# Tethered hexacopter for all-day camera watch

## Who needs it
Police, fire and site-security teams need a camera 100 m up for a whole day. Battery drones land every half hour. These teams fly the aircraft themselves, and their own technicians repair it.

## What it is
A six-rotor drone with a steerable camera, fed through a tether from a ground station that we already sell.

## Targets
- 24 hours of hover at 100 m.
- 2 kg payload, changed as one unit in the field with hand tools.
- First payload: 1080p zoom camera and 640 x 480 thermal camera. They turn all the way round without unwinding, look from 25° above the horizon to straight down, and turn at 100°/s.
- At most 13 kg ready to fly with full payload.
- Takes off from a 2 m square pad. Packed, no piece is longer than 600 mm.
- IP54.
- If tether power fails: 3 minutes of powered flight to land.
- A failed motor must not end in free fall. The crew can stop the rotors from outside their reach.
- Blades, arms, legs, battery and fuses are changed without lifting off the main cover. An arm can't be fitted in the wrong place.

## Fixed by the ground station
- 400 V DC, 2,200 W, with data on the same two conductors.
- Plug M16 x 1, two poles and earth.
- Separate strain core, ending in a shackle with a 5 mm pin and a 10 mm jaw.
- Pull on the aircraft: 40 N steady, 150 N in a snatch.

## Volume and cost
- 100 aircraft a year.
- At most €12,000 each to build, without cameras.
- At most €20,000 for all tooling.

The designer's answer:

## What the tether asks of the aircraft

I plan for 9.5 kg with a 1.5 kg payload. Adding up the parts gives nearer 10.9 kg, so I size the lift for 11.6 kg with the full 2 kg payload.

- Hover: 114 N of weight and 40 N of tether make 154 N, or 25.6 N a rotor.
- Snatch: 114 + 150 = 264 N, or 44 N a rotor. With 2 kg on board I estimate the centre of mass 24 mm ahead of the rotors' centre, so each front rotor carries (114 × 24 + 150 × 14) / (4 × 559) = 2 N more, or 46 N.
- Landing at 3 g on four legs: 85 N a leg.

## Decisions

**1. Rotors as large as the pad allows.** The propellers are 558 mm across (22 in). Ideal power is 6 × 25.6^1.5 / √(2 × 1.225 × 0.244) = 1.0 kW. At 60% overall efficiency that is 1.67 kW, against 2.13 kW behind the converters.
- 15 in propellers would need 1.67 × 22/15 = 2.45 kW, more than the tether brings.
- 28 in propellers would push the motors apart until the aircraft is wider than 2 m.

The motors sit about 600 mm from the centre at the sides, and neighbouring tips clear by more than 50 mm.

**2. Direct-drive motors, leaning to help in yaw.** At 57 Hz in hover each motor gives about 0.67 N m; it is rated at 0.7 and peaks at 1.3. At 4,600 rpm thrust rises to about 46 N, just what the front rotors need in the snatch. Each motor is canted 3° about its arm, so its thrust turns the aircraft the same way as its torque: 25.6 × sin 3° × 0.6 m = 0.8 N m, which more than doubles the yaw moment.

**3. Arms that come off, not arms that fold.** A folding arm keeps its wiring in the body, so a broken one means opening the aircraft. Here the arm is a 28 x 26 mm carbon tube with a keyed spigot and a coaxial plug, drawn in by an M40 x 1.5 collar.
- The collar's 3 kN keeps the 38 mm flange shut up to about 20 N m. The snatch brings a front arm 46 N × 0.454 m, less its own weight: about 19 N m.
- Beside its drain hole the tube sees 16 N m / 510 mm³ = 31 MPa.
- A key pin stands above for clockwise arms and below for the others. Alone it would let a wrong arm in upside down, so a second pin stands 60° from it for clockwise arms and 120° for the others, and each sense has its own spigot. However it is turned, a wrong arm stops 14 mm out, 2 mm before the thread can start.

**4. Two flat plates as the frame.** Aluminium plates 2 mm thick stand 50 mm apart, with the arm sockets between them. An arm's 19 N m becomes 380 N in each plate. Carbon plates would be lighter, but they need inserts and a separate earth conductor. Aluminium takes pressed-in nuts directly and carries the earth, which suits the cost limit.

**5. Landing loads that bypass the shell.** Each 16 x 14 mm leg tube enters a socket bolted through the hull to a block under the lower plate. A column ties the block to the upper plate. At the socket's mouth the tube sees 85 N × sin 26° × 308 mm / 166 mm³ = 69 MPa.

**6. Three converters and a battery on one bus.** One large converter would be a single point of failure. Three of 800 W make 52 V; with one lost, the other two give 2/3 × 2.13 = 1.42 kW at the current limits named below, most of the hover load, and the battery covers the rest during landing. The battery holds 44.4 V × 3.3 Ah = 146 Wh. The charger stops at 4.06 V a cell, about 85% full, so I count on 70% of the 146 Wh: 3.7 minutes at 1.67 kW. The battery also helps in the snatch, which takes about 3.8 kW for a moment. At full load the three converters would then draw 2,400 / 0.97 = 2,470 W, so their current limits must be set to keep within the station's 2,200 W. The small supplies on the hub board have electronic fuses that reset themselves; fuses that melt would have to be changed there with the canopy off.

**7. Heat out, rain kept out.** The converters lose about 3% of 2,200 W, or 66 W. They sit on a heat sink that closes a window in the hull. Its fins stand outside in a shroud with two blowers, so no cooling air enters the electronics.

**8. A shell without injection moulds.** A steel mould for a 350 x 450 mm canopy could use up the tooling budget. The canopy is formed from ASA sheet over a simple tool; smaller covers are sintered in nylon. A soft foam gasket seals the rim, and solid tips round the 28 rim screws hold it at 2 mm.

**9. The payload is a box.** The belly box holds gimbal, controller and cameras. Four M3 screws in its flanks and one M12 plug release it.

**10. Direct drives in the gimbal.** A geared drive with 0.1° of play would shift the picture 1.7 m at 1 km. Pan and tilt share one module with a 38 mm torque motor. Reaching 100°/s in 0.1 s takes less than 0.03 N m in tilt and 0.04 N m in pan, against 0.07 rated. A slip ring gives endless pan. A bent 5 mm yoke holds the ball from one side, so only one side needs a joint. A third, roll axis would add mass and another drive; I leave roll to picture processing.

**11. When a motor fails.** Four rotors at 46 N still lift 184 N, but yaw control with one motor out is unproven. A parachute rated for 15 kg, with its own cell, therefore sits under a magnet-held hatch and stops the motors when it fires. The main switch is also opened by a button at the tail and by the pilot's radio.

## Making, at 100 a year

- Laser-cut aluminium: both plates, pod covers, hub caps, battery door. The yoke and camera bracket are also bent.
- Turned and milled aluminium: arm sockets, spigots, collars, leg parts, tether post, gimbal joints. Pods and hubs are milled.
- Sintered PA12: hull, cowls, hatch, belly box, ball. These need no tools and allow bosses and undercuts.
- Extruded and milled: heat sink.
- Pressed EPDM: feet.
- Bought: motors, speed controllers, blades, tubes, converters, battery, parachute, cameras, avionics, bearings, connectors.

## Cables

- Arm feeds run inside the tubes, with a foam bung at each end.
- Speed-controller leads lie in loops, so the pod cover comes down with its plugs still connected.
- The tether socket's leads let the hull hang low while they are connected.
- Plugs for different voltages differ in series or number of poles.

## Assembly

1. Fit the post, arm sockets and spacers to the lower plate.
2. Add the battery tray, boards and converter unit.
3. Fit the upper plate with avionics, then the leg blocks.
4. Close the underside with the hull; add leg sockets, shroud and service cover.
5. Plug in the tail buttons, then lower and screw down the canopy with its cowls.
6. Fit the belly box, built and balanced on the bench.
7. Fit parachute, battery, door and hatch, then legs and arms.

## Check against the brief

- **24 h at 100 m:** missed by calculation, and to be tested. Power suffices for 11.6 kg. At 13 kg hover takes 1.89 of the 2.13 kW, without the electronics and at an assumed 60%, so the efficiency has to be measured before release. With full payload the front motors carry about 27 N each and need 0.71 N m, just over their rating of 0.7. Their temperature is the weak spot. A motor with a higher rating must replace them; its size has to be worked out for an aircraft of 13 kg, since it shares the 1.4 kg left below that with the larger parachute and any larger battery.
- **2 kg payload, changed as a unit:** met; four screws and one plug. The payload hangs nearer the front pair, so at 3 g each of those carries 2 × 9.81 × 3 × 30 / 44 / 2 = 20 N, about 1 MPa on the nylon round its insert, which bears about 45.
- **Cameras:** resolution met by the bought units. Pan is endless; tilt runs from 30° up to 90° down; the drives are set for 120°/s. The motion is met by calculation. The view upward is free only dead ahead. Elsewhere it is missed: motors and propellers cross the picture from 13° to 20° above the horizon, and to the rear the hull hides what lies above about 17°. The legs and the tether stand in the picture too. A lower ball needs much longer legs; may the crew instead turn the aircraft's nose to whatever lies above 13° or behind a leg or the tether, half a turn at most either way so that the tether doesn't wind up?
- **13 kg:** to be weighed with the new motors and parachute, and any larger battery. Without them the estimate is about 11.6 kg, which is above my plan.
- **2 m pad:** met; about 1,750 mm over the side propellers and 1,850 mm over the diagonal.
- **600 mm packed:** met; the longest piece is an arm, about 505 mm with folded blades.
- **IP54:** to be tested.
- **3 minutes after a power cut:** to be tested with an aged battery. The sum gives 3.7 minutes now. If the new parts bring the aircraft to 13 kg, weight and tether make 167.5 N; hover then takes 1.67 × (167.5 / 154)^1.5 = 1.89 kW and the battery lasts 3.2 minutes, too close to count as met; the capacity it then needs has to be worked out within the 13 kg.
- **Motor failure:** missed with full payload, and to be tested with and without the parachute. With full payload and the tether's 40 N the parachute carries the equivalent of 15.7 kg, just over its rating of 15, so one for 13 + 4.1 = 17.1 kg, the heaviest aircraft allowed plus the tether, must replace it; it may need more room.
- **Stop from outside the rotors:** met, by radio.
- **Repairs under a closed canopy:** met. Arms, legs and blades unscrew outside; the battery has a tail door and the 400 V fuses a service cover. The fuses on the hub board reset themselves, so none under the canopy has to be changed.
- **No arm in the wrong place:** met by the two key pins. Turn an arm of the other sense as you like, and at best each pin stands 30° beside its keyway. At a radius of 11 mm that is 5.7 mm, and a pin enters the keyway's flared mouth only within 1.5 + 2.8 = 4.3 mm. Arms of the same sense are interchangeable.
- **Tether and ground station:** met: 400 V, M16 x 1 socket, 6 mm eye in an 8 mm thick post end for the 5 mm pin and 10 mm jaw. A power-line modem takes the data off the two conductors; that it understands the station's isn't shown, and its standard must be matched to it. The 150 N snatch is not met yet, and is to be tested: with full payload it leaves about 5% in the front arms' joints and nothing in thrust. To keep control, the new motors must also exceed 46 N and the collars 3 kN; by how much has to be worked out, again for 13 kg.
- **Cost and tooling:** not costed; both must be added up against €12,000 and €20,000 before release. Flat plates, sintered covers, the formed canopy and the shared gimbal module serve them.

The new motors, the larger parachute and the firmer collars are not in the model that follows yet. All three must be in before it is released, and a larger battery too if the new mass asks for it.

design.py (build123d, millimetres) builds the pieces and their assembly, and ends with product, the parts list, where each made piece names the folder of its shop programs. Its other words: bodies: what moves as one, the first standing still; joins: how the copies of a body hold; joints: a tree, each at 0 in the pose drawn; holds_by: the pair that keeps a setting, or hand, or load; cables: drawn only; order: each copy with the way it comes from, and how far; show: about six seconds of the product at work; in_place: wound, tied or threaded where it sits; carries: the load of its use; yearly: how many are made in a year; spec: the ratings, loads, sizes and flows of such a product; drives: what moves each axis; tools: tool points with their payload; balances: it walks, flies, swims or balances. Part 1 of 5:

FILE: design.py
"""Tethered surveillance hexacopter with a two-axis camera ball. The nose points to -y."""
import math
from functools import cache

from build123d import *


# ---- Arms: x runs along the arm from the face of the shell ----
ROOT_Z, DIHEDRAL, CANT = 368, 4, 3
SIDE_ROOT, END_ROOT, END_HEADING = 175, (135, 180), 63
MOTOR_X = 428
TUBE_D, TUBE_BORE, TUBE_START, TUBE_LENGTH = 28, 26, -12, 400
COUPLING_THREAD, COUPLING_PITCH = 40, 1.5
SOCKET_D, SOCKET_WIDTH, SOCKET_WAIST, SOCKET_TAIL_D, SOCKET_RING = 64, 45, 44, 28, 8
SOCKET_FRONT, SOCKET_SEAT, SOCKET_FLOOR, SOCKET_END = -8, -26, -42, -48
SOCKET_RELIEF, SOCKET_RELIEF_D, SOCKET_THREAD_DEPTH, SOCKET_DRILL_DEPTH = 5, 40.6, 7, 8
SOCKET_HOLES = [(x, y) for x in (-12, -30) for y in (-15.5, 15.5)]
PILOT_D, PLUG_D, RECEPTACLE_THREAD = 24, 17, 20
CONTACT_END, CONTACT_ROOM = SOCKET_FLOOR + 9, 0.5  # the connector doesn't bottom, so the collar's force goes to the spigot's flange
SOCKET_DOWELS, DOWEL_D, DOWEL_HOLE, DOWEL_FIT, DOWEL_LENGTH, DOWEL_DEPTH = [(-30, -8.5), (-30, 8.5)], 3, 2.97, 3.05, 6, 4.2
KEY_X, KEY_R, KEY_LENGTH = -29, 10, 12  # two pins that reach into the pilot's bore: they stop a wrong arm 14 out, 2 before the collar's thread starts
KEY_SPACINGS, SPACED_WAY = (60, 120), 3.6  # angle from the first pin to the second, for each sense; the second keyway is wide, so that the first pin alone clocks the arm
KEYWAY_W, KEYWAY_FLOOR, KEYWAY_END, KEYWAY_FLARE = 3.06, KEY_R - 0.2, KEY_X + 0.4, 1
FLANGE_D, FLANGE_END, SLEEVE_D, SLEEVE_END, SLEEVE_PIN_X = 38, -20, 32, 40, 33
SEAL_X, SEAL_GROOVE_D, SEAL_GROOVE_W = -16, 29.5, 2.2  # greased O-ring 29.5 x 1.5 between sleeve and collar, squeezed 13 %
SPIGOT_D, SPIGOT_END, SLEEVE_BORE, PIN_HOLE, SPIGOT_ROOM_D, SPIGOT_ROOM = PILOT_D - 0.06, SOCKET_FLOOR + 0.5, TUBE_D + 0.15, 3.1, 25, -22
COLLAR_D, COLLAR_START, COLLAR_RIM, COLLAR_GRIP_D, COLLAR_END = 54, 2.5, 9, 44, 25
COLLAR_BORE, COLLAR_CUP_D, COLLAR_CUP, COLLAR_NECK_D, COLLAR_NECK = 32.1, 39, 8, 37.6, -4.5
FLUTES, FLUTE_D, FLUTE_DEPTH, LOCK_X, LOCK_LENGTH = 12, 6, 0.8, 5.3, 12
SPANNER_HOLES, SPANNER_HOLE = (60, 180, 300), (3, 4)  # for a pin spanner
COLLAR_SEAL_BORE, COLLAR_SEAL_T = 41, 4  # sponge washer between rim and bezel, which lets the shell lie 1 off in any direction
BUNG_XS, BUNG_T, FEED_D, FEED_Z, TUBE_DRAIN_X, TUBE_DRAIN_D = (35.5, 378), 6, 5, -7, 43, 2.5  # a bung in each end of the tube, and a drain at the foot of the low one

# ---- Pod, motor and propeller: about the motor's axis ----
POD_R, POD_HALF, POD_WALL, POD_DECK, POD_CHAMFER, POD_FACE, POD_FACE_HALF = 35, 15.5, 1.5, 3.5, 3, -38, 18
NECK_D, NECK_END, NECK_BORE, NECK_WAY, NECK_WAY_END, NECK_PIN_X = 30.6, -88, 28.05, 22, -26, -76
NECK_SEAT = TUBE_START + TUBE_LENGTH - MOTOR_X
LUG_END, LUG_WIDTH, LUG_TOP, CLAMP_X, CLAMP_Z = -82, 14, 23.5, -64, 20
SLIT, SLIT_END, SLIT_FLOOR = 2, -41, 13.7
POD_CORNER, COVER_T, COVER_PCD, COVER_DEPTHS, DRAIN = 4.5, 1, 61, (6.5, 8), (-29, 0)
LEAD_X, PLUG_WAY, ESC, ESC_PLUG, ESC_PLUG_XS, ESC_SOCKET = -22.5, (16, 8.5), (44, 28, 11), (13, 7, 9), (14, 0), 7  # the motor's plug passes through the deck
MOTOR_D, MOTOR_BASE, MOTOR_CAN, MOTOR_H = 60, 7, 20, 31
MOTOR_PCD, MOTOR_PILOT, PROP_PCD, PROP_PILOT = 32, 12, 12, 4  # motor faces: 4 x M4 below, 2 x M3 above
MOTOR_RETAINER = (7.6, 0.9)  # retaining ring on the shaft's end, which takes the thrust to the lower bearing
HUB_LENGTH, HUB_WIDTH, HUB_T, HUB_BLOCK, CAP_T, PIVOT_X = 56, 22, 5, 14, 2, 18
ROOT_T, ROOT_WIDTH = 6, 16
ROOT_HOLE, BUSH_D, BUSH_BORE, WASHER_D, WASHER_T = 6, 5.94, 4.1, 12, 0.5
SPRING_T, SPRING_FREE, SPRING_GAP = 0.3, 0.95, 0.7
BUSH_LENGTH = ROOT_T + 2 * WASHER_T + SPRING_GAP
HUB_TOP = HUB_T + BUSH_LENGTH
# blade rows: distance from the pivot, leading edge y and z, chord, thickness, pitch angle
BLADE = [(15, 7, 0, 14, 4, 0), (26, 9, 1, 20, 5, 8), (41, 14, 2.5, 36, 5, 17), (59, 17, 3, 48, 4.6, 19), (90, 17, 3, 47, 4, 14),
         (135, 15, 2.5, 41, 3.2, 10.5), (184, 12, 2, 34, 2.5, 8), (227, 8, 1.5, 26, 2, 6.5), (251, 4, 1, 18, 1.5, 6), (261, 0, 0.6, 9, 1, 6)]
FOLD = 104  # a blade's neck meets the hub's block
ROTOR_POSE = [(31, 0, 0), (90, 3, -3), (-22, 0, 0), (25, 0, 0), (90, -8, 8), (-34, 0, 0)]

# ---- Frame ----
PLATE_T, FRAME_LOW, FRAME_HIGH = 2, 342, 392
PLATE_UNDER, DECK = FRAME_LOW - PLATE_T, FRAME_HIGH + PLATE_T
LOBE_END, LOBE_HALF, CLINCH_HOLE = -8, 22, 4.2
SPACERS = [(side * x, y) for x, y in ((44, -62), (54, 61)) for side in (-1, 1)]  # under the edge of the hatch; their eye bolts take the parachute
COLUMN_D, COLUMN_BORE = 26, 22
EARTH_STUDS, SINK_EARTH, TERMINAL_T, TOOTHED_T = [(92, -70), (44, -4)], (28, -50), 0.8, 0.4
POST_Y, POST_D, POST_FLANGE_D, POST_FLANGE_T, POST_PCD, POST_LENGTH, POST_EYE, POST_FLATS = -14, 14, 36, 7, 26, 62, 6, 8
POST_PILOT, POST_FLAT_LENGTH, POST_EYE_Z = 7.8, 15, 8 - POST_LENGTH

# ---- Legs: z runs up the leg from the face of the hull ----
LEG_ROOT, LEG_LEAN, LEG_D, LEG_BORE = (110, 107, 314), 26, 16, 14
CONE_D, CONE_END_D, CONE_RIBS, CONE_RIB_D, CONE_TIP_D, CONE_TOTAL = 38, 24, (-25, -31), 27, 21, 38
LEG_SOCKET_BORE, LEG_BOLT_SEAT = LEG_D + 0.1, 1.3
LEG_SEAT, LEG_LOCK_Z, LEG_LOCK_SEAT = -8, -16, 11.5
LEG_STEP_D, LEG_STEP, LEG_PILOT_D, LEG_PILOT, LEG_HOLE = 25, 3.5, 20, 6.8, 28  # the step passes the hull with 1.5 of play each way, and is bolted metal to metal
LEG_SEAL_D, LEG_SEAL_T, CONE_TOP = 37, 5, -3.3  # sponge washer between cone and hull, squeezed by a third
BLOCK_D, BLOCK_PCD, BLOCK_SCREW_DEPTHS, BLOCK_BOLT_DEPTHS = 30, 17.4, (7.2, 8.5), (12, 14)
BLOCK_TOP = (PLATE_UNDER - LEG_ROOT[2]) / math.cos(math.radians(LEG_LEAN))
FOOT_D, FOOT_H, FOOT_WIDEST, FOOT_TOP_D, FOOT_ROUND, FOOT_SOLE = 30, 36, 12, 20, 5, 8
LEG_LENGTH = (LEG_ROOT[2] - FOOT_ROUND * (1 + math.sin(math.radians(LEG_LEAN)))) / math.cos(math.radians(LEG_LEAN)) + FOOT_ROUND

# ---- Shell ----
WALL, SKIRT, FLOOR_Z, RIM_Z = 2, 325, 334, 338
FLOOR_TOP, FLOOR_LIP = FLOOR_Z + WALL, 3
SHELL_GASKET_T, SHELL_GASKET_WIDTH = 3, 6  # very soft sponge, 10 kPa, squeezed to 2
NOSE_Y, TAIL_Y, FLOOR_SEAM = -242, 207, -131
DRAFT, FLANK_DRAFT, EDGE_ROUND, FACET_ROUND, TRIM_ROUND, TOOL_Z = DIHEDRAL, 3, 4, 9, 5, 330
# dome rows: y, half width, height of the crown, fullness
DOME = [(-250, 104, 381, 8), (-205, 106, 409, 6.5), (-160, 112, 435, 5.2), (-115, 122, 457, 4.7), (-70, 130, 472, 4.6), (-25, 133, 480, 4.7),
        (20, 133, 481, 4.7), (65, 131, 476, 4.7), (110, 124, 464, 4.7), (155, 114, 445, 5.2), (200, 107, 419, 6), (245, 104, 386, 7)]
NOSE_CORNER, NOSE_NOTCH, TAIL_CORNER = (81, -236), (97, -194), (90, TAIL_Y)
SHOULDER_FACE, SHOULDER_TOP, SHOULDER_OUT, SHOULDER_IN, SHOULDER_LEAN, SHOULDER_ROUND = -3, 403, 39, 47, 7, 12
SHOULDER_FOOT = SHOULDER_FACE + (ROOT_Z - RIM_Z) * math.tan(math.radians(DIHEDRAL))
SIDE_HALF, BEZEL_D, ARM_HOLE, COWL_GAP = 37, 59, 44, 1
SHOULDER_SCREW_X, SHOULDER_SCREW_YS, SHOULDER_LOBE, SHOULDER_HOLE = -13, (21.5, 9, 9, 21.5), 28, 4  # a screw in each shoulder
SHOULDER_WASHER_T, SHOULDER_WASHER_SEAT = 1, 0.8  # its sealing washer, free and squeezed
SHOULDER_POST_D, SHOULDER_SHANK = 5.6, 1.5  # the canopy rests on the wide body of a broaching standoff, whose knurled shank cuts into the upper plate
SIDE_WAY, RIM_BLOCK, RIM_REACH, RIM_TIP_D, GLUE = (52, 68), (10, 12), 8, 7.2, 0.1
RIM_BLOCK_YS, FLANK_BLOCK_X, NOSE_BLOCK_TURN, NOSE_REACH, SILL_SCREW_X = (28.5, -33.5), -54, 3, 15, 24
COWL_FLANGE, COWL_WAY = 1.5, (102, 98)
# cowl rows: y, x of its flank at the foot, height of its peak
COWL = [(-70, 124, 445), (-33, 166, 456), (33, 166, 456), (70, 124, 445)]
HATCH_NOSE, HATCH = -131, [(28, -122), (35, -96), (45, -60), (58, -16), (62, 26), (60, 66)]
HATCH_GAP, HATCH_PROUD = 1.5, 1.5
LEDGE, LEDGE_DEPTH, HATCH_DEPTH, HATCH_TAPE = 7, 3.4, 0.6, 4  # depths under the dome
MAGNETS, MAGNET_D, MAGNET_T = [(0, -116, 451), (-43, 50, 472), (43, 50, 472)], 10, 3
LANYARD_EYE = (27, 53, 468)  # beside the parachute's can
GASKET_T, GASKET_GAP, GASKET_WIDTH = 1.5, 1, 3.5
TUB_TOP, TUB_FLOOR, TUB_Z, TUB_Y = (216, 252), (164, 228), 296, 12  # width and length
PAD_D, INLET = 44, (95, -40)
HULL_SCREWS, PAYLOAD_SOCKET, GROMMET_HOLE = [(-66, 160), (66, 160)], (0, -152), 7
SERVICE_Y, SERVICE_WAY, SERVICE_COVER, SERVICE_T, SERVICE_SCREWS = -63, (112, 54), (136, 74), 2.5, [(x, y) for x in (-63, -21, 21, 63) for y in (-32, 32)]
BOX_Y, BOX_Z, BOX_TOP, BOX_BOTTOM, BOX_CORNER = -178, 244, (161, 112), (143, 104), (21, 30)
BOX_CHAMFER = 7
BOX_LUGS, BOX_LUG, BOX_PAD, BOX_HEAD = [(x, y) for y in (-192, -148) for x in (58, -58)], (12, 14), 5, 1.7
FLOOR_SCREWS, INSERT_HOLE = BOX_LUGS + HULL_SCREWS, (4, 8)
# on the tail, from the middle of the battery door
DOOR_Z, DOOR, DOORWAY, DOOR_T, DOOR_SCREWS, RIVET_NUT_D, RIVET_NUT_FLANGE = 366.5, (120, 56), (96, 46), 3, [(-54, 0), (54, 0)], 5, 1
BUTTON, POWER_BUTTON, PANEL_HOLE, DOOR_PAD, DOOR_PADS = (71, 0), (-71, 0), 12.2, (60, 10, 6), [(0, -10), (0, 10)]  # one pad meets the battery's handle either way up
SILL_LENGTH, SILL_DEPTH = 128, 6

# ---- Power and avionics ----
SINK_Y, SINK_Z, SINK_SIZE, SINK_T = 62, TUB_Z + WALL + 1, (132, 112), 6
FINS, FIN_PITCH, FIN_T, FIN_H, FIN_LENGTH = 14, 6, 1.5, 24, 116
SINK_WINDOW = (FIN_LENGTH + 2, 88)
SINK_POSTS = [(x, y) for x in (-58, 58) for y in (-50, 50)]
SHROUD_SCREWS, SHROUD_LUG, SINK_DEPTHS = [(x, y) for x in (-40, 40) for y in (-50, 50)], 4, (3.75, 4.5)
CONVERTER, CONVERTER_YS, CONVERTER_HOLE = (96, 26, 11), (-30, 0, 30), 43
SHROUD_PLAN, SHROUD_Z = [(-103, 36), (-68, 36), (-58, 46), (62, 46)], 272
BLOWER, BLOWER_AT, BLOWER_HOLES, FAN_GROMMET = (33, 33, 20), [(-84, -17), (-84, 17)], [(-13, -13), (13, 13)], (-74, 12)
BOARD_T, STANDOFF = 1.6, 8
HUB_BOARD, HUB_BOARD_Y, HUB_BOARD_HOLES = (112, 100), -2, (100, 88)
# plugs on the hub board, from its middle
ARM_PLUGS = [(38, -44), (50, -8), (38, 44), (-38, 44), (-50, -8), (-38, -44)]
FEED_PLUGS, BATTERY_PLUGS = [(49, 11), (-49, 11), (49, 29)], [(-9, 44), (9, 44)]
RAIL_PLUGS = {"fans": (-35, -33), "network": (-23, -33), "radio": (-12, -33), "monitor": (4, -34.5), "flight": (9, -44), "payload": (-14, -43),
              "stop": (37, 34.5), "parachute": (-50, 24), "power": (-50, 33), "pack": (-41, 32)}
INLET_BOARD, INLET_BOARD_Y, INLET_BOARD_HOLES = (132, 62), -72, (120, 46)
INLET_IN, INLET_DATA, INLET_OUTS = (57, 0), (-57, 0), [(-30, -21), (0, -21), (30, -21)]
BATTERY, BATTERY_Y, TRAY_T, TRAY_FRONT, TRAY_LIP, TRAY_PLAY = (90, 140, 40), 127, 4, 3, 5, 0.8
BATTERY_SOCKET, BATTERY_CONTACT, BATTERY_CONTACT_AT = (22, 12, 7), (16, 8, 9), (-21, 30)
BATTERY_FLANGE, FLOAT, FLOAT_PAD, FLOAT_SCREWS, FLOAT_SHOULDER, FLOAT_THREAD = (44, 16, 3.5), 1.2, (52, 24, 3), [(-17.5, 0), (17.5, 0)], (4, 3.3), 2.5
TRAY_SCREWS, TRAY_SHORT = [(x, y) for x in (-53, 53) for y in (-45, 55)], 4
MODEM, MODEM_Y, NETWORK, NETWORK_Y = (72, 44, 18), -88, (60, 42, 14), -188
RADIO, RADIO_Y, CONTROLLER, CONTROLLER_Y, UNIT_HOLE = (66, 42, 16), 108, (56, 44, 22), -104, 20
CONTROLLER_DAMPERS, CONTROLLER_TRAY = [(x, y) for x in (-33, 33) for y in (-18, 18)], (76, 46)
CHUTE_H, CHUTE_Y, CHUTE_EARS, CHUTE_EAR_T = 81, -2, [(0, -70), (-29, 53), (29, 53)], 3
CHUTE_ENDS, CHUTE_BEVEL = [(-19, 45), (5, 50)], (26, 7)  # place and radius of the can's front and rear end; the bevel of its lid under the hatch's slope
DECK_SOCKETS, M8_FLANGE, M8_NOSE, M8_TAIL, M8_PLUG, CHUTE_PLUG = [(62, 133), (-62, 133)], 2, 6, 10, 20, (-108, 50)  # the parachute's plug: bearing, and height on the can
EYE_R, EYE_WIRE, EYE_Z = 5.5, 3, 8
ANTENNA_D, ANTENNA_H, ANTENNA_FOOT = 20, 40, 2
DAMPER_D, DAMPER_H, DAMPER_WAIST = 10, 10, 8
GEL_H, GEL_WAIST = 15, 5  # the flight controller's mounts: its modes lie at 13 to 34 Hz, under the 57 Hz of the rotors in hover

# ---- Gimbal: about the centre of the ball ----
BALL_Z, BALL_R, PAN_POSE, TILT_POSE = 142, 66.5, -5, 30
MOUNT_SIZE, MOUNT_Z, MOUNT_H, MOUNT_POSTS = 88, 224, 19, [(x, y) for x in (-24, 24) for y in (-24, 24)]
DAMPER_SEAT, GIMBAL_DAMPERS = BOX_Z + 4, [(x, y) for x in (-42, 42) for y in (-32, 32)]
DAMPER_PLATE_Z, DRIVER, DRIVER_X, DRIVER_HOLE = DAMPER_SEAT + DAMPER_H, (28, 36, 12), 42, 12
BOX_HOLE, CHIMNEY_D, CHIMNEY_TOP, MOUNT_DRAINS, STUB_D, STUB_HOLE = 80, 76, BOX_Z + 8, (74, 74), 6, 10
PAN_FACE, TILT_FACE, NECK_COVER_D = 80, -20, 56
SEAM_X, SEAM_GAP, TILT_PLATE_R, TILT_PLATE_T, TILT_RIB = -32.4, 1.4, 54.3, 2.5, 9
# the yoke: a pad under the pan shaft, a back that slopes down behind the ball, and a cheek on the tilt housing
YOKE_T, YOKE_BEND, YOKE_SLOPE, YOKE_BACK, PAD_HALF, PAD_LEFT, CHEEK_SPAN = 5, 7.5, 55, 72, 16, -24, (-4, 24)
CHEEK_R, CHEEK_ANGLES, CHEEK_SCREWS = 32, (12, 108), (22, 60, 98)
DUCT_X, DUCT, DUCT_WALL, DUCT_BEND, DUCT_END, LEAD_WAY = -19, (7.5, 3.8), 1, 8, 0, 13
NECK_SCREW_SEAT, SHELF_SCREW, BUNG_Z = NECK_COVER_D / 2 - 0.2, (-8, 21), 10  # the screw under the shelf and the bung
STOP_D, STOP_R, STOP_LUG, TILT_RANGE = 7, 42, -120, (-30, 90)
CAP_PCD, CAP_ANGLES, CAP_SEAT, CAP_GASKET = 78, (160, 225, 340), -40, (107.2, 101)
BALL_SEAT_R, BALL_SEAT_END, BALL_WALL_R, BALL_WALL_X, BALL_WALL_T, WALL_TAPE, WALL_PEG = 56, -21, 54.7, -22, 1.5, (4, 2), (14, -19)
BALL_FLANGE_R, BALL_GASKET, BALL_GASKET_T, BALL_GASKET_SEAT = 61, (65.2, 62.3), 1, 0.7
LENS_X = 10
DAY, THERMAL = (38, 32, 35), (-6, 46, 56)  # windows: height, diameter, distance of the outer face
SPLIT_LEAN, BALL_SCREWS = 35, {1: [(44, 35), (47, -33)], -1: [(-14, 56), (-14, -56)]}  # two from the front
BRACKET_T, BRACKET_BACK, BRACKET_BEND, BRACKET_NUTS = 2, 24, 2, [(10, -39), (30, 24)]
BRACKET_SIDE = [(20, -30), (-4, -18), (-18, -18), (-18, 18), (-4, 18), (20, 30)]
BRACKET_REAR = [(-14, -30), (-6, -54), (6, -54), (22, -44), (36, -30), (36, 30), (22, 49), (-2, 49), (-14, 30)]
CAMERA_HOLES = [(LENS_X + x, z + dz) for z, r in ((DAY[0], 7), (THERMAL[0], 15)) for x, dz in ((-r, -r), (r, r))]
VIDEO, VIDEO_CASE, VIDEO_AT, VIDEO_HOLE = (32, 44, 2), (29, 11), (8, -8), 18.5  # base, and length and height of the case; behind the bracket
VIDEO_HOLES = [(VIDEO_AT[0], VIDEO_AT[1] + end * VIDEO_HOLE) for end in (-1, 1)]
TRIM_D, TRIM_LENGTH, TRIM_AT, TRIM_DEPTHS = 16, 16, (0, -49), (6, 8)  # brings the ball's centre of mass onto the tilt axis
# joint module, z from its output face; bearings 6803, frameless motor 38 x 8
BEARING_BORE, BEARING_D, BEARING_W, BEARING_Z, BEARING_GAP = 17, 26, 5, 5.2, 0.8
WAVE_D, WAVE_BORE, WAVE_T, WAVE_FREE, WAVES = 25.7, 21.7, 0.25, 1.2, 4
BEARING_ZS = (BEARING_Z, BEARING_Z + BEARING_W + BEARING_GAP)
STATOR_D, STATOR_H, STATOR_Z, RETAINER_T, ENCODER_DEPTHS = 38, 8, 17, 0.8, (5.5, 7)
ENCODER_GAP, ENCODER_T, SHAFT_NUT_T, LEAD_SLOT, LEAD_SLOT_Z = 1, 2, 5, 5, 21.5
ENCODER_Z = STATOR_Z + STATOR_H + ENCODER_GAP  # the rotor's hub holds the ring clear of the stator
STATOR_SEAT_D, JOURNAL_D, BEARING_SEAT_D, SLIP_RING_LENGTH = STATOR_D + 0.04, BEARING_BORE + 0.01, BEARING_D + 0.02, 24
OUTPUT_D, OUTPUT_T, OUTPUT_PCD, OUTPUT_PILOT, SHAFT_SHOULDER_D, SHAFT_BORE, SHAFT_END, SHAFT_RELIEF = 30, 4, 23, 16, 19.5, 12.6, 34, (27, 29.2)
HOUSING_NOSE_D, HOUSING_START, HOUSING_SEAT, HOUSING_FLANGE_D, HOUSING_FLANGE_T, HOUSING_PCD = 31, 4.4, 14, 60, 4, 53
HOUSING_D, HOUSING_END, HOUSING_LIP_D, HOUSING_STEP, ENCODER_PCD = 46, 30.5, 24, STATOR_Z - RETAINER_T, 42

UP = (Align.CENTER, Align.CENTER, Align.MIN)
DOWN = (Align.CENTER, Align.CENTER, Align.MAX)


def polar(radius, angle):
    return radius * math.cos(math.radians(angle)), radius * math.sin(math.radians(angle))


def circle_points(diameter, count, start=0):
    return [polar(diameter / 2, start + 360 * k / count) for k in range(count)]


def corners(size):
    return [(x * size[0] / 2, y * size[1] / 2) for x in (-1, 1) for y in (-1, 1)]


def both_sides(points):
    """A closed outline from its right half."""
    return [*points, *[(-x, y) for x, y in reversed(points) if x]]


def spot(place, x=0, y=0, z=0):
    return tuple((place * Pos(x, y, z)).position)


# ---- Where things stand. Arms count from the front right; odd ones turn clockwise ----
ARM_PLANS = [Pos(x, y) * Rot(0, 0, heading) for x, y, heading in (
    (END_ROOT[0], -END_ROOT[1], -END_HEADING), (SIDE_ROOT, 0, 0), (*END_ROOT, END_HEADING),
    (-END_ROOT[0], END_ROOT[1], 180 - END_HEADING), (-SIDE_ROOT, 0, 180), (-END_ROOT[0], -END_ROOT[1], 180 + END_HEADING))]
ARMS = [plan * Pos(0, 0, ROOT_Z) * Rot(0, -DIHEDRAL, 0) for plan in ARM_PLANS]
CANTED = [arm * Rot(CANT if k % 2 else -CANT, 0, 0) for k, arm in enumerate(ARMS)]  # each rotor's thrust helps its own torque in yaw
KEY_TURNS = (-CANT, 180 + CANT)  # the first key stands above for a clockwise arm, below for the others
KEYED = [arm * Rot(KEY_TURNS[k % 2], 0, 0) for k, arm in enumerate(ARMS)]
SPACED = [keyed * Rot(KEY_SPACINGS[k % 2], 0, 0) for k, keyed in enumerate(KEYED)]  # the second keys
PODS = [arm * Pos(MOTOR_X, 0, 0) for arm in CANTED]
MOTORS = [pod * Pos(0, 0, POD_HALF) for pod in PODS]
BELLS = [motor * Rot(0, 0, pose[0] - plan.orientation.Z) for motor, pose, plan in zip(MOTORS, ROTOR_POSE, ARM_PLANS)]
HUBS = [bell * Pos(0, 0, MOTOR_H) for bell in BELLS]
PIVOTS = [hub * Rot(0, 0, turn) * Pos(PIVOT_X, 0, 0) for hub in HUBS for turn in (0, 180)]
SWINGS = [swing for pose in ROTOR_POSE for swing in pose[1:]]
BLADES = [pivot * Pos(0, 0, HUB_T + WASHER_T + ROOT_T / 2) * Rot(0, 0, swing) for pivot, swing in zip(PIVOTS, SWINGS)]
LEGS = [Pos(x * LEG_ROOT[0], y * LEG_ROOT[1], LEG_ROOT[2]) * Rot(0, 0, math.degrees(math.atan2(y, x))) * Rot(0, -LEG_LEAN, 0) for x, y in ((1, -1), (1, 1), (-1, 1), (-1, -1))]
BLOCK_FACE, BLOCK_HOLES = Pos(0, 0, BLOCK_TOP) * Rot(0, LEG_LEAN, 0), circle_points(BLOCK_PCD, 3, 180)
BOX_LEAN = math.degrees(math.atan2((BOX_TOP[0] - BOX_BOTTOM[0]) / 2, FLOOR_Z - BOX_Z - BOX_CHAMFER))
BOX_FLANKS = [Pos(0, y, FLOOR_Z) * Rot(0, 0, 180 * (x < 0)) * Pos(BOX_TOP[0] / 2, 0) * Rot(0, 90 + BOX_LEAN, 0) * Pos(BOX_LUG[1] / 2, 0) for x, y in BOX_LUGS]
BATTERY_FACE = Pos(BATTERY_CONTACT_AT[0], -BATTERY[1] / 2, BATTERY_CONTACT_AT[1]) * Rot(90, 0, 0)
PAN = Pos(0, BOX_Y, BALL_Z) * Rot(0, 0, PAN_POSE)
TILT = PAN * Rot(TILT_POSE, 0, 0)
SPLIT = Rot(-SPLIT_LEAN, 0, 0)
ON_TILT_AXIS = Pos(TILT_FACE, 0, 0) * Rot(0, -90, 0)
BACK = Rot(-YOKE_SLOPE, 0, 0)  # y runs down the yoke's back, z away from the ball
HOUSINGS = [Pos(0, BOX_Y, BALL_Z + PAN_FACE), PAN * ON_TILT_AXIS]
SHAFTS = [PAN * Pos(0, 0, PAN_FACE), TILT * ON_TILT_AXIS]
SINK = Pos(0, SINK_Y, SINK_Z)
ANTENNAS = [ARM_PLANS[k] * Pos(SOCKET_HOLES[2][0], 0, DECK) for k in (1, 4)]
HUB_BOARD_AT = Pos(0, HUB_BOARD_Y, PLATE_UNDER + STANDOFF)
INLET_BOARD_AT = Pos(0, INLET_BOARD_Y, FRAME_LOW - STANDOFF) * Rot(180, 0, 0)
FLIP = Rot(180, 0, 0)

PLATE_SOCKET_HOLES = [spot(plan, x, y)[:2] for plan in ARM_PLANS for x, y in SOCKET_HOLES]
PLATE_DOWEL_HOLES = [spot(plan, x, y)[:2] for plan in ARM_PLANS for x, y in SOCKET_DOWELS]
PLATE_BLOCK_HOLES = [spot(leg * BLOCK_FACE, x, y)[:2] for leg in LEGS for x, y in BLOCK_HOLES]
END_ARMS = [(0, 1), (2, -1), (3, 1), (5, -1)]  # each with the hand of its outer side
SHOULDER_SCREWS = [spot(ARM_PLANS[k], SHOULDER_SCREW_X, -side * y)[:2] for (k, side), y in zip(END_ARMS, SHOULDER_SCREW_YS)]
TAIL = Pos(0, TAIL_Y, RIM_Z) * Rot(DRAFT - 90, 0, 0) * Pos(0, RIM_Z - DOOR_Z)
CHEEK = math.degrees(math.atan2(NOSE_NOTCH[0] - NOSE_CORNER[0], NOSE_NOTCH[1] - NOSE_CORNER[1]))
RIM_BLOCKS = [place * Pos(-RIM_REACH, 0, RIM_Z) for place in (
    *[Pos(side * NOSE_CORNER[0], NOSE_CORNER[1]) * Rot(0, 0, side * (90 - CHEEK) - 90) * Pos(0, side * 16) for side in (-1, 1)],
    *[ARM_PLANS[k] * Pos(SHOULDER_FOOT, side * y) for k, side in END_ARMS for y in RIM_BLOCK_YS], *[Pos(side * 71, TAIL_Y) * Rot(0, 0, 90) for side in (-1, 1)])]
FLANK_BLOCKS = [ARM_PLANS[k] * Pos(FLANK_BLOCK_X, side * (SHOULDER_OUT - RIM_REACH), RIM_Z) * Rot(0, 0, 90 * side) for k, side in END_ARMS]
NOSE_R = (NOSE_CORNER[0] ** 2 / (NOSE_CORNER[1] - NOSE_Y) + NOSE_CORNER[1] - NOSE_Y) / 2
NOSE_BLOCKS = [Pos(0, NOSE_Y + NOSE_R, RIM_Z) * Rot(0, 0, side * NOSE_BLOCK_TURN - 90) * Pos(NOSE_R - NOSE_REACH, 0) for side in (-1, 1)]
SILL_SCREWS = [(side * SILL_SCREW_X, TAIL_Y - RIM_REACH) for side in (-1, 1)]
NOSE_SCREWS = [spot(place)[:2] for place in NOSE_BLOCKS]
CANOPY_SCREWS = [spot(place)[:2] for place in RIM_BLOCKS + FLANK_BLOCKS] + NOSE_SCREWS + SILL_SCREWS
COWL_SCREWS = [(side * x, end * y) for side in (1, -1) for x, y in ((143, 44), (167, 30)) for end in (-1, 1)]
RIM_SCREWS = CANOPY_SCREWS + COWL_SCREWS


# ======== Skin: the outer bodies from which the covers are cut ========

@cache
def dome(inset):
    with BuildPart() as body:
        for k, (y, half, top, power) in enumerate(DOME):
            before, after = DOME[max(k - 1, 0)], DOME[min(k + 1, len(DOME) - 1)]
            wide, high = (size - inset * math.hypot(1, (after[i] - before[i]) / (after[0] - before[0])) for i, size in ((1, half), (2, top - SKIRT)))
            ways = [(math.cos(math.pi * i / 20), math.sin(math.pi * i / 20)) for i in range(21)]
            full = [(c * (r := (abs(c) ** power + abs(s) ** power) ** (-1 / power)), SKIRT + high * s * r) for c, s in ways]
            rim = [(c * (wide + (SHOULDER_TOP - z) * math.tan(math.radians(FLANK_DRAFT))), z) for c, z in full]
            with BuildSketch(Plane.XZ.offset(-y)):
                with BuildLine():
                    add(Edge.make_spline([Vector(p) for p in rim], parameters=list(range(21))))
                    Line(rim[-1], rim[0])
                make_face()
        loft()
    return body.part


def plan_outline(inset):
    """The facets of nose and tail at the rim, seen from above."""
    (cx, cy), (nx, ny) = NOSE_CORNER, NOSE_NOTCH
    with BuildSketch() as outline:
        with BuildLine():
            Polyline(*both_sides([NOSE_CORNER, NOSE_NOTCH, (150, -160), (150, 160), (nx, -ny), TAIL_CORNER]))
            ThreePointArc((-cx, cy), (0, NOSE_Y), (cx, cy))
        make_face()
        if inset:
            offset(amount=-inset, kind=Kind.INTERSECTION)
    return outline.sketch


def facets(inset):
    foot = SKIRT - 1
    with BuildPart() as body:
        extrude(Pos(0, 0, foot) * plan_outline(inset - (RIM_Z - foot) * math.tan(math.radians(DRAFT))), amount=160, dir=(0, 0, 1), taper=DRAFT)
        fillet([e for e in body.edges() if foot + 5 < e.center().Z < foot + 155 and abs(e.center().Y) > TAIL_Y - 8], FACET_ROUND - inset)
    return body.part


@cache
def shoulder(inset, left, right):
    """The fairing over an arm socket, in the plan of its arm; its face is square to the arm."""
    flare = SHOULDER_LEAN * (RIM_Z - TOOL_Z) / (SHOULDER_TOP - RIM_Z)
    with BuildPart() as body:
        with BuildSketch(Plane.YZ.offset(5)) as face:
            Polygon((inset - right - flare, TOOL_Z), (left + flare - inset, TOOL_Z), (left - SHOULDER_LEAN - inset, SHOULDER_TOP - inset),
                    (inset + SHOULDER_LEAN - right, SHOULDER_TOP - inset), align=None)
            fillet(face.vertices().group_by(Axis.Y)[-1], SHOULDER_ROUND - inset)
        extrude(amount=-113)
        split(bisect_by=Plane(Pos(0, 0, ROOT_Z) * Rot(0, 90 - DIHEDRAL, 0)).offset(SHOULDER_FACE - inset), keep=Keep.BOTTOM)
        fillet(body.faces().sort_by(Axis.X)[-1].edges().filter_by(lambda e: e.center().Z > TOOL_Z + 1), EDGE_ROUND - inset)
    return body.part


@cache
def skin(inset):
    """Dome, facets and four shoulders, blended."""
    with BuildPart() as body:
        add(dome(inset))
        add(facets(inset), mode=Mode.INTERSECT)
        fillet(body.faces().sort_by(SortBy.AREA)[-1].edges().filter_by(lambda e: e.center().Z > SKIRT + 2), EDGE_ROUND - inset)
        split(bisect_by=Plane.XY.offset(TOOL_Z))
        add([ARM_PLANS[k] * shoulder(inset, *(SHOULDER_OUT, SHOULDER_IN)[::side]) for k, side in END_ARMS])
        fillet(body.edges(Select.NEW).filter_by(lambda e: e.center().Z > TOOL_Z + 1), EDGE_ROUND + inset)
    return body.part


@cache
def cowl_skin(inset):
    with BuildPart() as body:
        for y, flank, peak in COWL:
            with BuildSketch(Plane.XZ.offset(-y + math.copysign(inset / 2, y))) as row:
                Polygon((flank - 62, SKIRT), (flank, SKIRT), (flank - 2, 402), (flank - 6, peak - 13), (flank - 29, peak + 2), (flank - 62, peak - 22), align=None)
                if inset:
                    offset(amount=-inset * 1.15, kind=Kind.INTERSECTION)
                fillet(row.vertices().sort_by(Axis.Y)[-2:], 7 - inset)
        loft(ruled=True)
        add(ARM_PLANS[1] * shoulder(inset, SIDE_HALF, SIDE_HALF))
    return body.part


@cache
def rim_outline(inset):
    """The edge of the floor on which canopy and cowls stand."""
    with BuildSketch() as outline:
        add(plan_outline(inset))
        fillet([v for v in outline.vertices() if abs(v.Y) > TAIL_Y - 5], FACET_ROUND - inset)
        Rectangle(2 * (134 - inset), 600, mode=Mode.INTERSECT)
        for k, side in END_ARMS:
            with Locations(ARM_PLANS[k] * Pos(SHOULDER_FOOT - inset, side * (SHOULDER_OUT - SHOULDER_IN) / 2)):
                RectangleRounded(105, SHOULDER_OUT + SHOULDER_IN - 2 * inset, max(EDGE_ROUND - inset, 2), align=(Align.MAX, Align.CENTER))
        Polygon(*both_sides([(flank - inset, y - math.copysign(inset / 2, y)) for y, flank, _ in COWL]), align=None)
        RectangleRounded(2 * (SIDE_ROOT + SHOULDER_FOOT - inset), 2 * (SIDE_HALF - inset), max(EDGE_ROUND - inset, 2))
    return outline.sketch


@cache
def hatch_prism(inset):
    with BuildPart() as body:
        with BuildSketch(Plane.XY.offset(425)) as outline:
            flank = [(x - inset, y + inset * {0: 0.75, len(HATCH) - 1: -1}.get(k, 0)) for k, (x, y) in enumerate(HATCH)]
            with BuildLine():
                right, left = Spline(flank), Spline([(-x, y) for x, y in flank])
                ThreePointArc(left @ 0, (0, HATCH_NOSE + inset), right @ 0)
                Line(left @ 1, right @ 1)
            make_face()
            fillet(outline.vertices(), 16 - inset)
        extrude(amount=80)
    return body.part


def dome_layer(outer, inner, within):
    """What lies between two depths under the dome, inside a body."""
    with BuildPart() as layer:
        add(within)
        add(dome(outer), mode=Mode.INTERSECT)
        add(dome(inner), mode=Mode.SUBTRACT)
    return layer.part


def above_rim():
    return Solid.make_box(400, 600, 200, Plane((-200, -300, RIM_Z)))


# ======== Covers ========

def make_canopy():
    """Formed from sheet over a raised tool, then trimmed."""
    with BuildPart() as canopy:
        add(skin(0))
        add(above_rim(), mode=Mode.INTERSECT)
        add(skin(WALL), mode=Mode.SUBTRACT)
        add(hatch_prism(0), mode=Mode.SUBTRACT)
        with Locations([ARMS[k] * Rot(0, 90, 0) for k, _ in END_ARMS]):
            Cylinder(ARM_HOLE / 2, 20, mode=Mode.SUBTRACT)
        with Locations([(x, y, SHOULDER_TOP) for x, y in SHOULDER_SCREWS]):
            Cylinder(SHOULDER_HOLE / 2, 3 * WALL, mode=Mode.SUBTRACT)
        with BuildSketch(Plane.YZ):  # ways for the side arms, under the cowls
            with Locations((0, RIM_Z)):
                RectangleRounded(SIDE_WAY[0], 2 * SIDE_WAY[1], TRIM_ROUND)
        extrude(amount=150, both=True, mode=Mode.SUBTRACT)
        with BuildSketch(Plane(TAIL)):
            RectangleRounded(*DOORWAY, TRIM_ROUND)
            for points, diameter in (((BUTTON, POWER_BUTTON), PANEL_HOLE), (DOOR_SCREWS, RIVET_NUT_D)):
                with Locations(points):
                    Circle(diameter / 2)
        extrude(amount=4, both=True, mode=Mode.SUBTRACT)
    return canopy.part


def wall_block(reach, lean):
    """Bonded to the inside of the canopy; its tip reaches through the gasket to the floor, and sets the squeeze."""
    back = reach - WALL - GLUE
    with BuildPart() as block:
        with BuildSketch(Plane.XZ):
            Polygon((-5, 0), (back, 0), (back - RIM_BLOCK[1] * math.tan(math.radians(lean)), RIM_BLOCK[1]), (-5, RIM_BLOCK[1]), align=None)
        extrude(amount=RIM_BLOCK[0] / 2, both=True)
        with Locations((0, 0, FLOOR_TOP - RIM_Z)):
            Cylinder(RIM_TIP_D / 2, RIM_Z - FLOOR_TOP, align=UP)
            Cylinder(INSERT_HOLE[0] / 2, INSERT_HOLE[1], align=UP, mode=Mode.SUBTRACT)
    return block.part


def make_rim_block():
    return wall_block(RIM_REACH, DRAFT)


def make_flank_block():
    return wall_block(RIM_REACH, math.degrees(math.atan2(SHOULDER_LEAN, SHOULDER_TOP - RIM_Z)))


def make_nose_block():
    """Its screw lies under cover of the belly box."""
    return wall_block(NOSE_REACH, DRAFT)


def make_bezel():
    return ring(BEZEL_D, ARM_HOLE, -SHOULDER_FACE)


def make_collar_seal():
    return ring(COLLAR_D, COLLAR_SEAL_BORE, COLLAR_SEAL_T)


def make_door_sill():
    """Bonded behind the strip under the doorway, from rim block to rim block, so that it bears the door's gasket; two screws draw the floor up to it."""
    high, back = DOOR_Z - DOORWAY[1] / 2 - RIM_Z, -WALL - GLUE
    with BuildPart() as sill:
        with BuildSketch(Plane.YZ):
            Polygon((back - SILL_DEPTH, 0), (back, 0), (back - high * math.tan(math.radians(DRAFT)), high), (back - SILL_DEPTH, high), align=None)
        extrude(amount=SILL_LENGTH / 2, both=True)
        with Locations([(x, y - TAIL_Y) for x, y in SILL_SCREWS]):
            Cylinder(4.2, high, align=UP)
            with Locations((0, 0, FLOOR_TOP - RIM_Z)):
                Cylinder(RIM_TIP_D / 2, RIM_Z - FLOOR_TOP, align=UP)
                Cylinder(INSERT_HOLE[0] / 2, 6.5, align=UP, mode=Mode.SUBTRACT)
    return sill.part


def make_hatch_rim():
    """Bonded under the opening: the ledge for the hatch's seal, and brackets for its magnets."""
    with BuildPart() as rim:
        add(dome_layer(WALL + GLUE, LEDGE_DEPTH + WALL, hatch_prism(-LEDGE)))
        add(hatch_prism(0).cut(dome(LEDGE_DEPTH)), mode=Mode.SUBTRACT)
        add(hatch_prism(LEDGE), mode=Mode.SUBTRACT)
        with BuildPart():
            with Locations([Pos(x, y, z - 5) * Rot(0, 0, 0 if y > 0 else 180) for x, y, z in MAGNETS]):
                Box(8, 10, 5, align=(Align.CENTER, Align.MIN, Align.MIN))
                with Locations((0, 10, 0)):
                    Box(8, 4, 25, align=UP)
            add(dome(LEDGE_DEPTH + 1), mode=Mode.INTERSECT)
        with Locations(MAGNETS):
            Cylinder(MAGNET_D / 2 + 1.6, 5, align=DOWN)
            Cylinder(MAGNET_D / 2 + 0.1, MAGNET_T, align=DOWN, mode=Mode.SUBTRACT)
    return rim.part


def make_battery_door():
    with BuildPart() as door:
        with BuildSketch():
            RectangleRounded(*DOOR, 6)
            with Locations(DOOR_SCREWS):
                Circle(1.7, mode=Mode.SUBTRACT)
        extrude(amount=DOOR_T)
    return door.part


def make_door_gasket():
    with BuildPart() as gasket:
        with BuildSketch():
            RectangleRounded(*DOOR, 6)
            RectangleRounded(*DOORWAY, TRIM_ROUND, mode=Mode.SUBTRACT)
            with Locations(DOOR_SCREWS):
                Circle(3.6, mode=Mode.SUBTRACT)
        extrude(amount=GASKET_T)
    return gasket.part


def make_hatch():
    with BuildPart() as hatch:
        add(dome_layer(-HATCH_PROUD, HATCH_DEPTH, hatch_prism(HATCH_GAP)))
        with BuildPart():
            with Locations(MAGNETS):
                Cylinder(MAGNET_D / 2 + 1.6, 20, align=UP)
            with Locations(LANYARD_EYE):  # eye for the lanyard
                Box(3, 8, 20, align=UP)
                with Locations((0, 0, 3.5)):
                    Cylinder(1.5, 4, rotation=(0, 90, 0), mode=Mode.SUBTRACT)
            add(dome(0), mode=Mode.INTERSECT)
        with Locations(MAGNETS):
            Cylinder(MAGNET_D / 2 + 0.1, MAGNET_T, align=UP, mode=Mode.SUBTRACT)
    return hatch.part


def make_hatch_seal():
    with BuildPart() as seal:
        add(dome_layer(LEDGE_DEPTH - HATCH_TAPE, LEDGE_DEPTH, hatch_prism(LEDGE - 1 - HATCH_TAPE).cut(hatch_prism(LEDGE - 1))))
    return seal.part


@cache
def cowl_land():
    """The band along the cowl's edge in which it is bonded to the canopy."""
    with BuildPart() as land:
        add(cowl_skin(0))
        add(above_rim(), mode=Mode.INTERSECT)
        with BuildSketch(Plane.YZ):
            with Locations((0, RIM_Z)):
                RectangleRounded(COWL_WAY[0], 2 * COWL_WAY[1], 10)
        extrude(amount=200, mode=Mode.SUBTRACT)
    return land.part


@cache
def make_right_cowl():
    with BuildPart() as cowl:
        add(cowl_skin(0))
        add(above_rim(), mode=Mode.INTERSECT)
        with BuildPart(mode=Mode.SUBTRACT):
            add(cowl_skin(WALL))
            add(cowl_land() & dome(-COWL_GAP - COWL_FLANGE), mode=Mode.SUBTRACT)  # leaves a flange for the bond
        add(dome(-COWL_GAP), mode=Mode.SUBTRACT)
        with Locations(ARMS[1] * Rot(0, 90, 0)):
            Cylinder(ARM_HOLE / 2, 20, mode=Mode.SUBTRACT)
        with Locations([(x, y, FLOOR_TOP) for x, y in COWL_SCREWS if x > 0]):
            Cylinder(RIM_TIP_D / 2, RIM_Z - FLOOR_TOP, align=UP)
            with Locations((0, 0, RIM_Z - FLOOR_TOP)):
                Cylinder(5.5, 8, align=UP)
            Cylinder(INSERT_HOLE[0] / 2, INSERT_HOLE[1], align=UP, mode=Mode.SUBTRACT)
        with Locations([(x + 3.5, y + math.copysign(3.5, y), RIM_Z) for x, y in COWL_SCREWS[2:4]]):  # fills the corners behind the outer bosses
            Box(3, 3, 8, align=UP)
    return cowl.part


def mirrored(piece, plane):
    with BuildPart() as other:
        add(piece)
        mirror(about=plane, mode=Mode.REPLACE)
    return other.part


def make_left_cowl():
    return mirrored(make_right_cowl(), Plane.YZ)


def make_cowl_seal():
    """A bead of elastic adhesive. It fills the seam as wide as it comes, so the seal needs no squeeze."""
    return dome_layer(-COWL_GAP, 0, cowl_land())


def make_shell_gasket():
    """Sticks to the floor by its own adhesive."""
    screws = [p for p in RIM_SCREWS if p not in NOSE_SCREWS]
    with BuildPart() as gasket:
        with BuildSketch():
            add(rim_outline(0))
            add(rim_outline(SHELL_GASKET_WIDTH), mode=Mode.SUBTRACT)
            with Locations(screws):
                Circle(RIM_TIP_D / 2 + 2.8)
                Circle(RIM_TIP_D / 2 + 0.2, mode=Mode.SUBTRACT)
            add(rim_outline(0), mode=Mode.INTERSECT)
        extrude(amount=SHELL_GASKET_T)
    return gasket.part


@cache
def shell_floor():
    """The floor under canopy and cowls, with a lip that stiffens its edge and sheds the rain."""
    with BuildPart() as floor:
        with BuildSketch(Plane.XY.offset(FLOOR_TOP)):
            add(rim_outline(0))
            with Locations(RIM_SCREWS):
                Circle(1.7, mode=Mode.SUBTRACT)
        extrude(amount=-WALL - FLOOR_LIP)
        with BuildSketch(Plane.XY.offset(FLOOR_Z)):
            add(rim_outline(WALL))
        extrude(amount=-FLOOR_LIP, mode=Mode.SUBTRACT)
    return floor.part


def tub(inset):
    """The belly under the lower plate, with a pad for each leg and one for the tether socket."""
    with BuildPart() as body:
        for size, z in ((TUB_FLOOR, TUB_Z + inset), (TUB_TOP, FLOOR_Z + inset)):
            with BuildSketch(Plane.XY.offset(z)):
                with Locations((0, TUB_Y)):
                    RectangleRounded(size[0] - 2 * inset, size[1] - 2 * inset, 18 - inset)
        loft(ruled=True)
        with Locations([leg * Pos(0, 0, inset) for leg in LEGS]):
            Cone(PAD_D / 2 - inset, PAD_D / 2 + 5 - inset, 42, rotation=(0, 0, 180), align=UP)
        with Locations((*INLET, TUB_Z + inset)):
            Cylinder(15 - inset, 45, rotation=(0, 0, 180), align=UP)
        split(bisect_by=Plane.XY.offset(FLOOR_Z + inset), keep=Keep.BOTTOM)
    return body.part

def make_hull():
    with BuildPart() as hull:
        add(shell_floor())
        split(bisect_by=Plane.XZ.offset(-FLOOR_SEAM), keep=Keep.BOTTOM)
        add(tub(0))
        add(tub(WALL), mode=Mode.SUBTRACT)
        with Locations([(x, y, PLATE_UNDER) for x, y in HULL_SCREWS]):
            Cylinder(5, INSERT_HOLE[1] + WALL, align=DOWN)
            Cylinder(INSERT_HOLE[0] / 2, INSERT_HOLE[1], align=DOWN, mode=Mode.SUBTRACT)
        with Locations([(x, y + SINK_Y, TUB_Z) for x, y in SHROUD_SCREWS]):  # stops for the sink's gasket
            Cylinder(3, SINK_Z - TUB_Z, align=UP)
        with Locations([(x, y + SERVICE_Y, TUB_Z) for x, y in SERVICE_SCREWS]):
            Cylinder(3.5, 9, align=UP)
            Cylinder(1.15, 7.5, align=UP, mode=Mode.SUBTRACT)
        with Locations(LEGS):
            Cylinder(LEG_HOLE / 2, 3 * WALL, mode=Mode.SUBTRACT)
        with BuildSketch(Plane.XY.offset(TUB_Z)):
            with Locations((0, SINK_Y)):
                RectangleRounded(*SINK_WINDOW, 2)
                with Locations(SHROUD_SCREWS):
                    Circle(1.7)
            with Locations((0, SERVICE_Y)):
                RectangleRounded(*SERVICE_WAY, TRIM_ROUND)
            for at, diameter in (((0, POST_Y), POST_D + 4), (INLET, 16.2), (FAN_GROMMET, GROMMET_HOLE)):
                with Locations(at):
                    Circle(diameter / 2)
        extrude(amount=SINK_Z - TUB_Z, mode=Mode.SUBTRACT)
    return hull.part


def make_service_cover():
    """Opens the way to the fuses and plugs of the inlet board. It is the lowest part of the hull and carries the drain."""
    with BuildPart() as cover:
        with BuildSketch():
            RectangleRounded(*SERVICE_COVER, 5)
            Circle(PANEL_HOLE / 2, mode=Mode.SUBTRACT)
        extrude(amount=SERVICE_T)
        with Locations(SERVICE_SCREWS):
            Cylinder(2.8, SERVICE_T + GASKET_GAP, align=UP)
            Cylinder(1.7, SERVICE_T + GASKET_GAP, align=UP, mode=Mode.SUBTRACT)
    return cover.part


def make_service_gasket():
    with BuildPart() as gasket:
        with BuildSketch():
            RectangleRounded(*SERVICE_COVER, 5)
            RectangleRounded(*SERVICE_WAY, TRIM_ROUND, mode=Mode.SUBTRACT)
            with Locations(SERVICE_SCREWS):
                Circle(3, mode=Mode.SUBTRACT)
        extrude(amount=GASKET_T)
    return gasket.part


def make_nose_floor():
    with BuildPart() as floor:
        add(shell_floor())
        split(bisect_by=Plane.XZ.offset(GLUE - FLOOR_SEAM), keep=Keep.TOP)
        with Locations((*PAYLOAD_SOCKET, FLOOR_Z)):
            Cylinder(PANEL_HOLE / 2, WALL, align=UP, mode=Mode.SUBTRACT)
        with Locations((0, FLOOR_SEAM, FLOOR_TOP)):  # lap that is bonded to the hull
            Box(160, 12, 1.5, align=UP)
        with BuildPart():  # the payload's mount: four lugs that hang from the lower plate
            with Locations([(x + math.copysign(8, x), y, FLOOR_Z) for x, y in BOX_LUGS]):
                Box(26, *BOX_LUG, align=DOWN)
            with Locations([flank * Pos(0, 0, -BOX_PAD) for flank in BOX_FLANKS]):
                Box(30, 30, 10, align=UP, mode=Mode.SUBTRACT)
                Cylinder(INSERT_HOLE[0] / 2, INSERT_HOLE[1], align=DOWN, mode=Mode.SUBTRACT)
        with Locations([(x, y, PLATE_UNDER) for x, y in BOX_LUGS]):
            Cylinder(5, PLATE_UNDER - FLOOR_TOP, align=DOWN)
            Cylinder(INSERT_HOLE[0] / 2, INSERT_HOLE[1], align=DOWN, mode=Mode.SUBTRACT)
    return floor.part


def box_outline(size, inset):
    x, y = size[0] / 2 - inset, size[1] / 2 - inset
    with BuildSketch() as outline:
        Polygon(*both_sides([(0, -y - 2), (x - BOX_CORNER[0], -y + 2), (x, BOX_CORNER[1] - y), (x, y)]), align=None)
        fillet(outline.vertices(), 10 - inset)
    return outline.sketch


def box_skin(inset):
    with BuildPart() as body:
        for size, z in (((BOX_BOTTOM[0] - 2 * BOX_CHAMFER, BOX_BOTTOM[1] - 4), BOX_Z + inset), (BOX_BOTTOM, BOX_Z + BOX_CHAMFER + inset / 2), (BOX_TOP, FLOOR_Z - GASKET_GAP)):
            with BuildSketch(Plane.XY.offset(z)):
                add(box_outline(size, inset))
        loft(ruled=True)
    return body.part


def make_box_gasket():
    with BuildPart() as gasket:
        with BuildSketch():
            add(box_outline(BOX_TOP, 0))
            add(box_outline(BOX_TOP, GASKET_WIDTH), mode=Mode.SUBTRACT)
        extrude(amount=GASKET_T)
    return gasket.part


def make_belly_box():
    with BuildPart() as box:
        add(box_skin(0))
        add(box_skin(WALL), mode=Mode.SUBTRACT)
        with Locations([Pos(0, -BOX_Y) * flank for flank in BOX_FLANKS]):  # recessed screws in both flanks
            with Locations((0, 0, -BOX_PAD)):
                Cylinder(5.5, BOX_PAD - 1, align=UP)
            Cylinder(1.7, 2 * BOX_PAD, mode=Mode.SUBTRACT)
            Cylinder(3.2, 2 * BOX_HEAD, mode=Mode.SUBTRACT)
        with Locations([(x, y, BOX_Z) for x, y in GIMBAL_DAMPERS]):
            Cylinder(7, DAMPER_SEAT - BOX_Z, align=UP)
        with Locations([Pos(x, y, BOX_Z) * FLIP for x, y in GIMBAL_DAMPERS]):
            CounterSinkHole(1.7, 3.36, 5, 90)
        with Locations((0, 0, BOX_Z)):
            Cylinder(BOX_HOLE / 2, WALL, align=UP, mode=Mode.SUBTRACT)
    return box.part


# ======== Frame ========

def plate_sketch(nose, tail, inner_half, windows, holes):
    lobe = [spot(ARM_PLANS[0], x, y)[:2] for x, y in ((-46, -LOBE_HALF), (LOBE_END, -inner_half), (LOBE_END, LOBE_HALF), (-60, LOBE_HALF))]
    quarter = [*lobe, (120, -88), (108, -72), (108, -38), (124, -LOBE_HALF), (SIDE_ROOT + LOBE_END, -LOBE_HALF)]
    with BuildSketch() as plate:
        Polygon(*both_sides([*nose, *quarter, *[(x, -y) for x, y in reversed(quarter)], *tail]), align=None)
        fillet(plate.vertices(), 3)
        for x, y, width, length in windows:
            with Locations(list({(x, y), (-x, y)})):
                RectangleRounded(width, length, 6, mode=Mode.SUBTRACT)
        for diameter, points in holes:
            with Locations(points):
                Circle(diameter / 2, mode=Mode.SUBTRACT)
    return plate.sketch


def about(y, points):
    return [(px, py + y) for px, py in points]


UNIT_HOLES = [(-UNIT_HOLE, 0), (UNIT_HOLE, 0)]
PLATE_NUTS = about(BATTERY_Y, TRAY_SCREWS)
PLATE_STANDOFFS = about(HUB_BOARD_Y, corners(HUB_BOARD_HOLES)) + about(INLET_BOARD_Y, corners(INLET_BOARD_HOLES))
POST_HOLES = circle_points(POST_PCD, 4, 45)


def make_lower_plate():
    windows = [(83, -36, 32, 40), (83, 36, 32, 40), (0, -140, 96, 50), (0, 92, 86, 68), (0, 161, 86, 48), (0, 29, 80, 34), (0, -58, 76, 34), (82, 134, 26, 26), (84, -128, 20, 18),
               (0, -95, 28, 26), (37, -95, 22, 26), (0, -187, 28, 30), (37, -187, 22, 30)]
    small = PLATE_SOCKET_HOLES + SPACERS + FLOOR_SCREWS + about(SINK_Y, SINK_POSTS) + about(MODEM_Y, UNIT_HOLES) + about(NETWORK_Y, UNIT_HOLES)
    holes = [(3.4, small), (4.5, PLATE_BLOCK_HOLES + about(POST_Y, POST_HOLES)), (CLINCH_HOLE, PLATE_NUTS + PLATE_STANDOFFS), (POST_PILOT + 0.2, [(0, POST_Y)]),
             (3, EARTH_STUDS), (DOWEL_FIT, PLATE_DOWEL_HOLES)]
    with BuildPart() as plate:
        extrude(plate_sketch([(64, -209), (68, -172)], [(74, 170), (60, 193)], LOBE_HALF, windows, holes), amount=PLATE_T, dir=(0, 0, 1))
    return plate.part


def make_upper_plate():
    """A driver reaches the screws of hub board and heat sink through its round holes and rear windows."""
    windows = [(82, -36, 34, 40), (82, 36, 34, 40), (0, CHUTE_Y, 76, 68), (0, 70, 76, 26), (22, -62, 22, 18), (0, CONTROLLER_Y, 52, 46), (63, -113, 30, 34), (56, 106, 44, 34),
               (0, RADIO_Y + 2, 28, 40)]
    small = PLATE_SOCKET_HOLES + SPACERS + about(RADIO_Y, UNIT_HOLES) + about(CONTROLLER_Y, CONTROLLER_DAMPERS)
    access = about(HUB_BOARD_Y, corners(HUB_BOARD_HOLES)) + about(SINK_Y, [(x, y) for x, y in SINK_POSTS if y < 0])
    holes = [(3.4, small), (4.5, PLATE_BLOCK_HOLES), (CLINCH_HOLE, about(CHUTE_Y, CHUTE_EARS) + SHOULDER_SCREWS), (8, access), (8.2, DECK_SOCKETS)]
    with BuildPart() as plate:
        extrude(plate_sketch([(70, -142)], [(70, 142)], SHOULDER_LOBE, windows, holes), amount=PLATE_T, dir=(0, 0, 1))
    return plate.part


def make_leg_column():
    """Stands between the plates over a leg block, so that both plates take the leg's bending. The block's three screws pass close inside its wall."""
    return ring(COLUMN_D, COLUMN_BORE, FRAME_HIGH - FRAME_LOW)


def turned(profile, axis=Axis.Z):
    """A solid of revolution from (radius, position along the axis) points."""
    with BuildPart() as body:
        with BuildSketch(Plane.XZ if axis == Axis.Z else Plane.XY):
            Polygon(*(profile if axis == Axis.Z else [(along, r) for r, along in profile]), align=None)
        revolve(axis=axis)
    return body.part


def tapped_holes(diameter, pitch, thread, drilled):
    """A blind tapped hole, from z = 0 downward, with the drill's point."""
    core = (diameter - pitch) / 2
    return turned([(0, 0), (diameter / 2, 0), (diameter / 2, -thread), (core, -thread), (core, -drilled), (0, -drilled - 0.6 * core)])


def blind_hole(diameter, depth):
    """From z = 0 downward, with the drill's point."""
    return turned([(0, 0), (diameter / 2, 0), (diameter / 2, -depth), (0, -depth - 0.3 * diameter)])


SOCKET_TO_PLAN = Rot(0, DIHEDRAL, 0) * Pos(0, 0, -ROOT_Z)
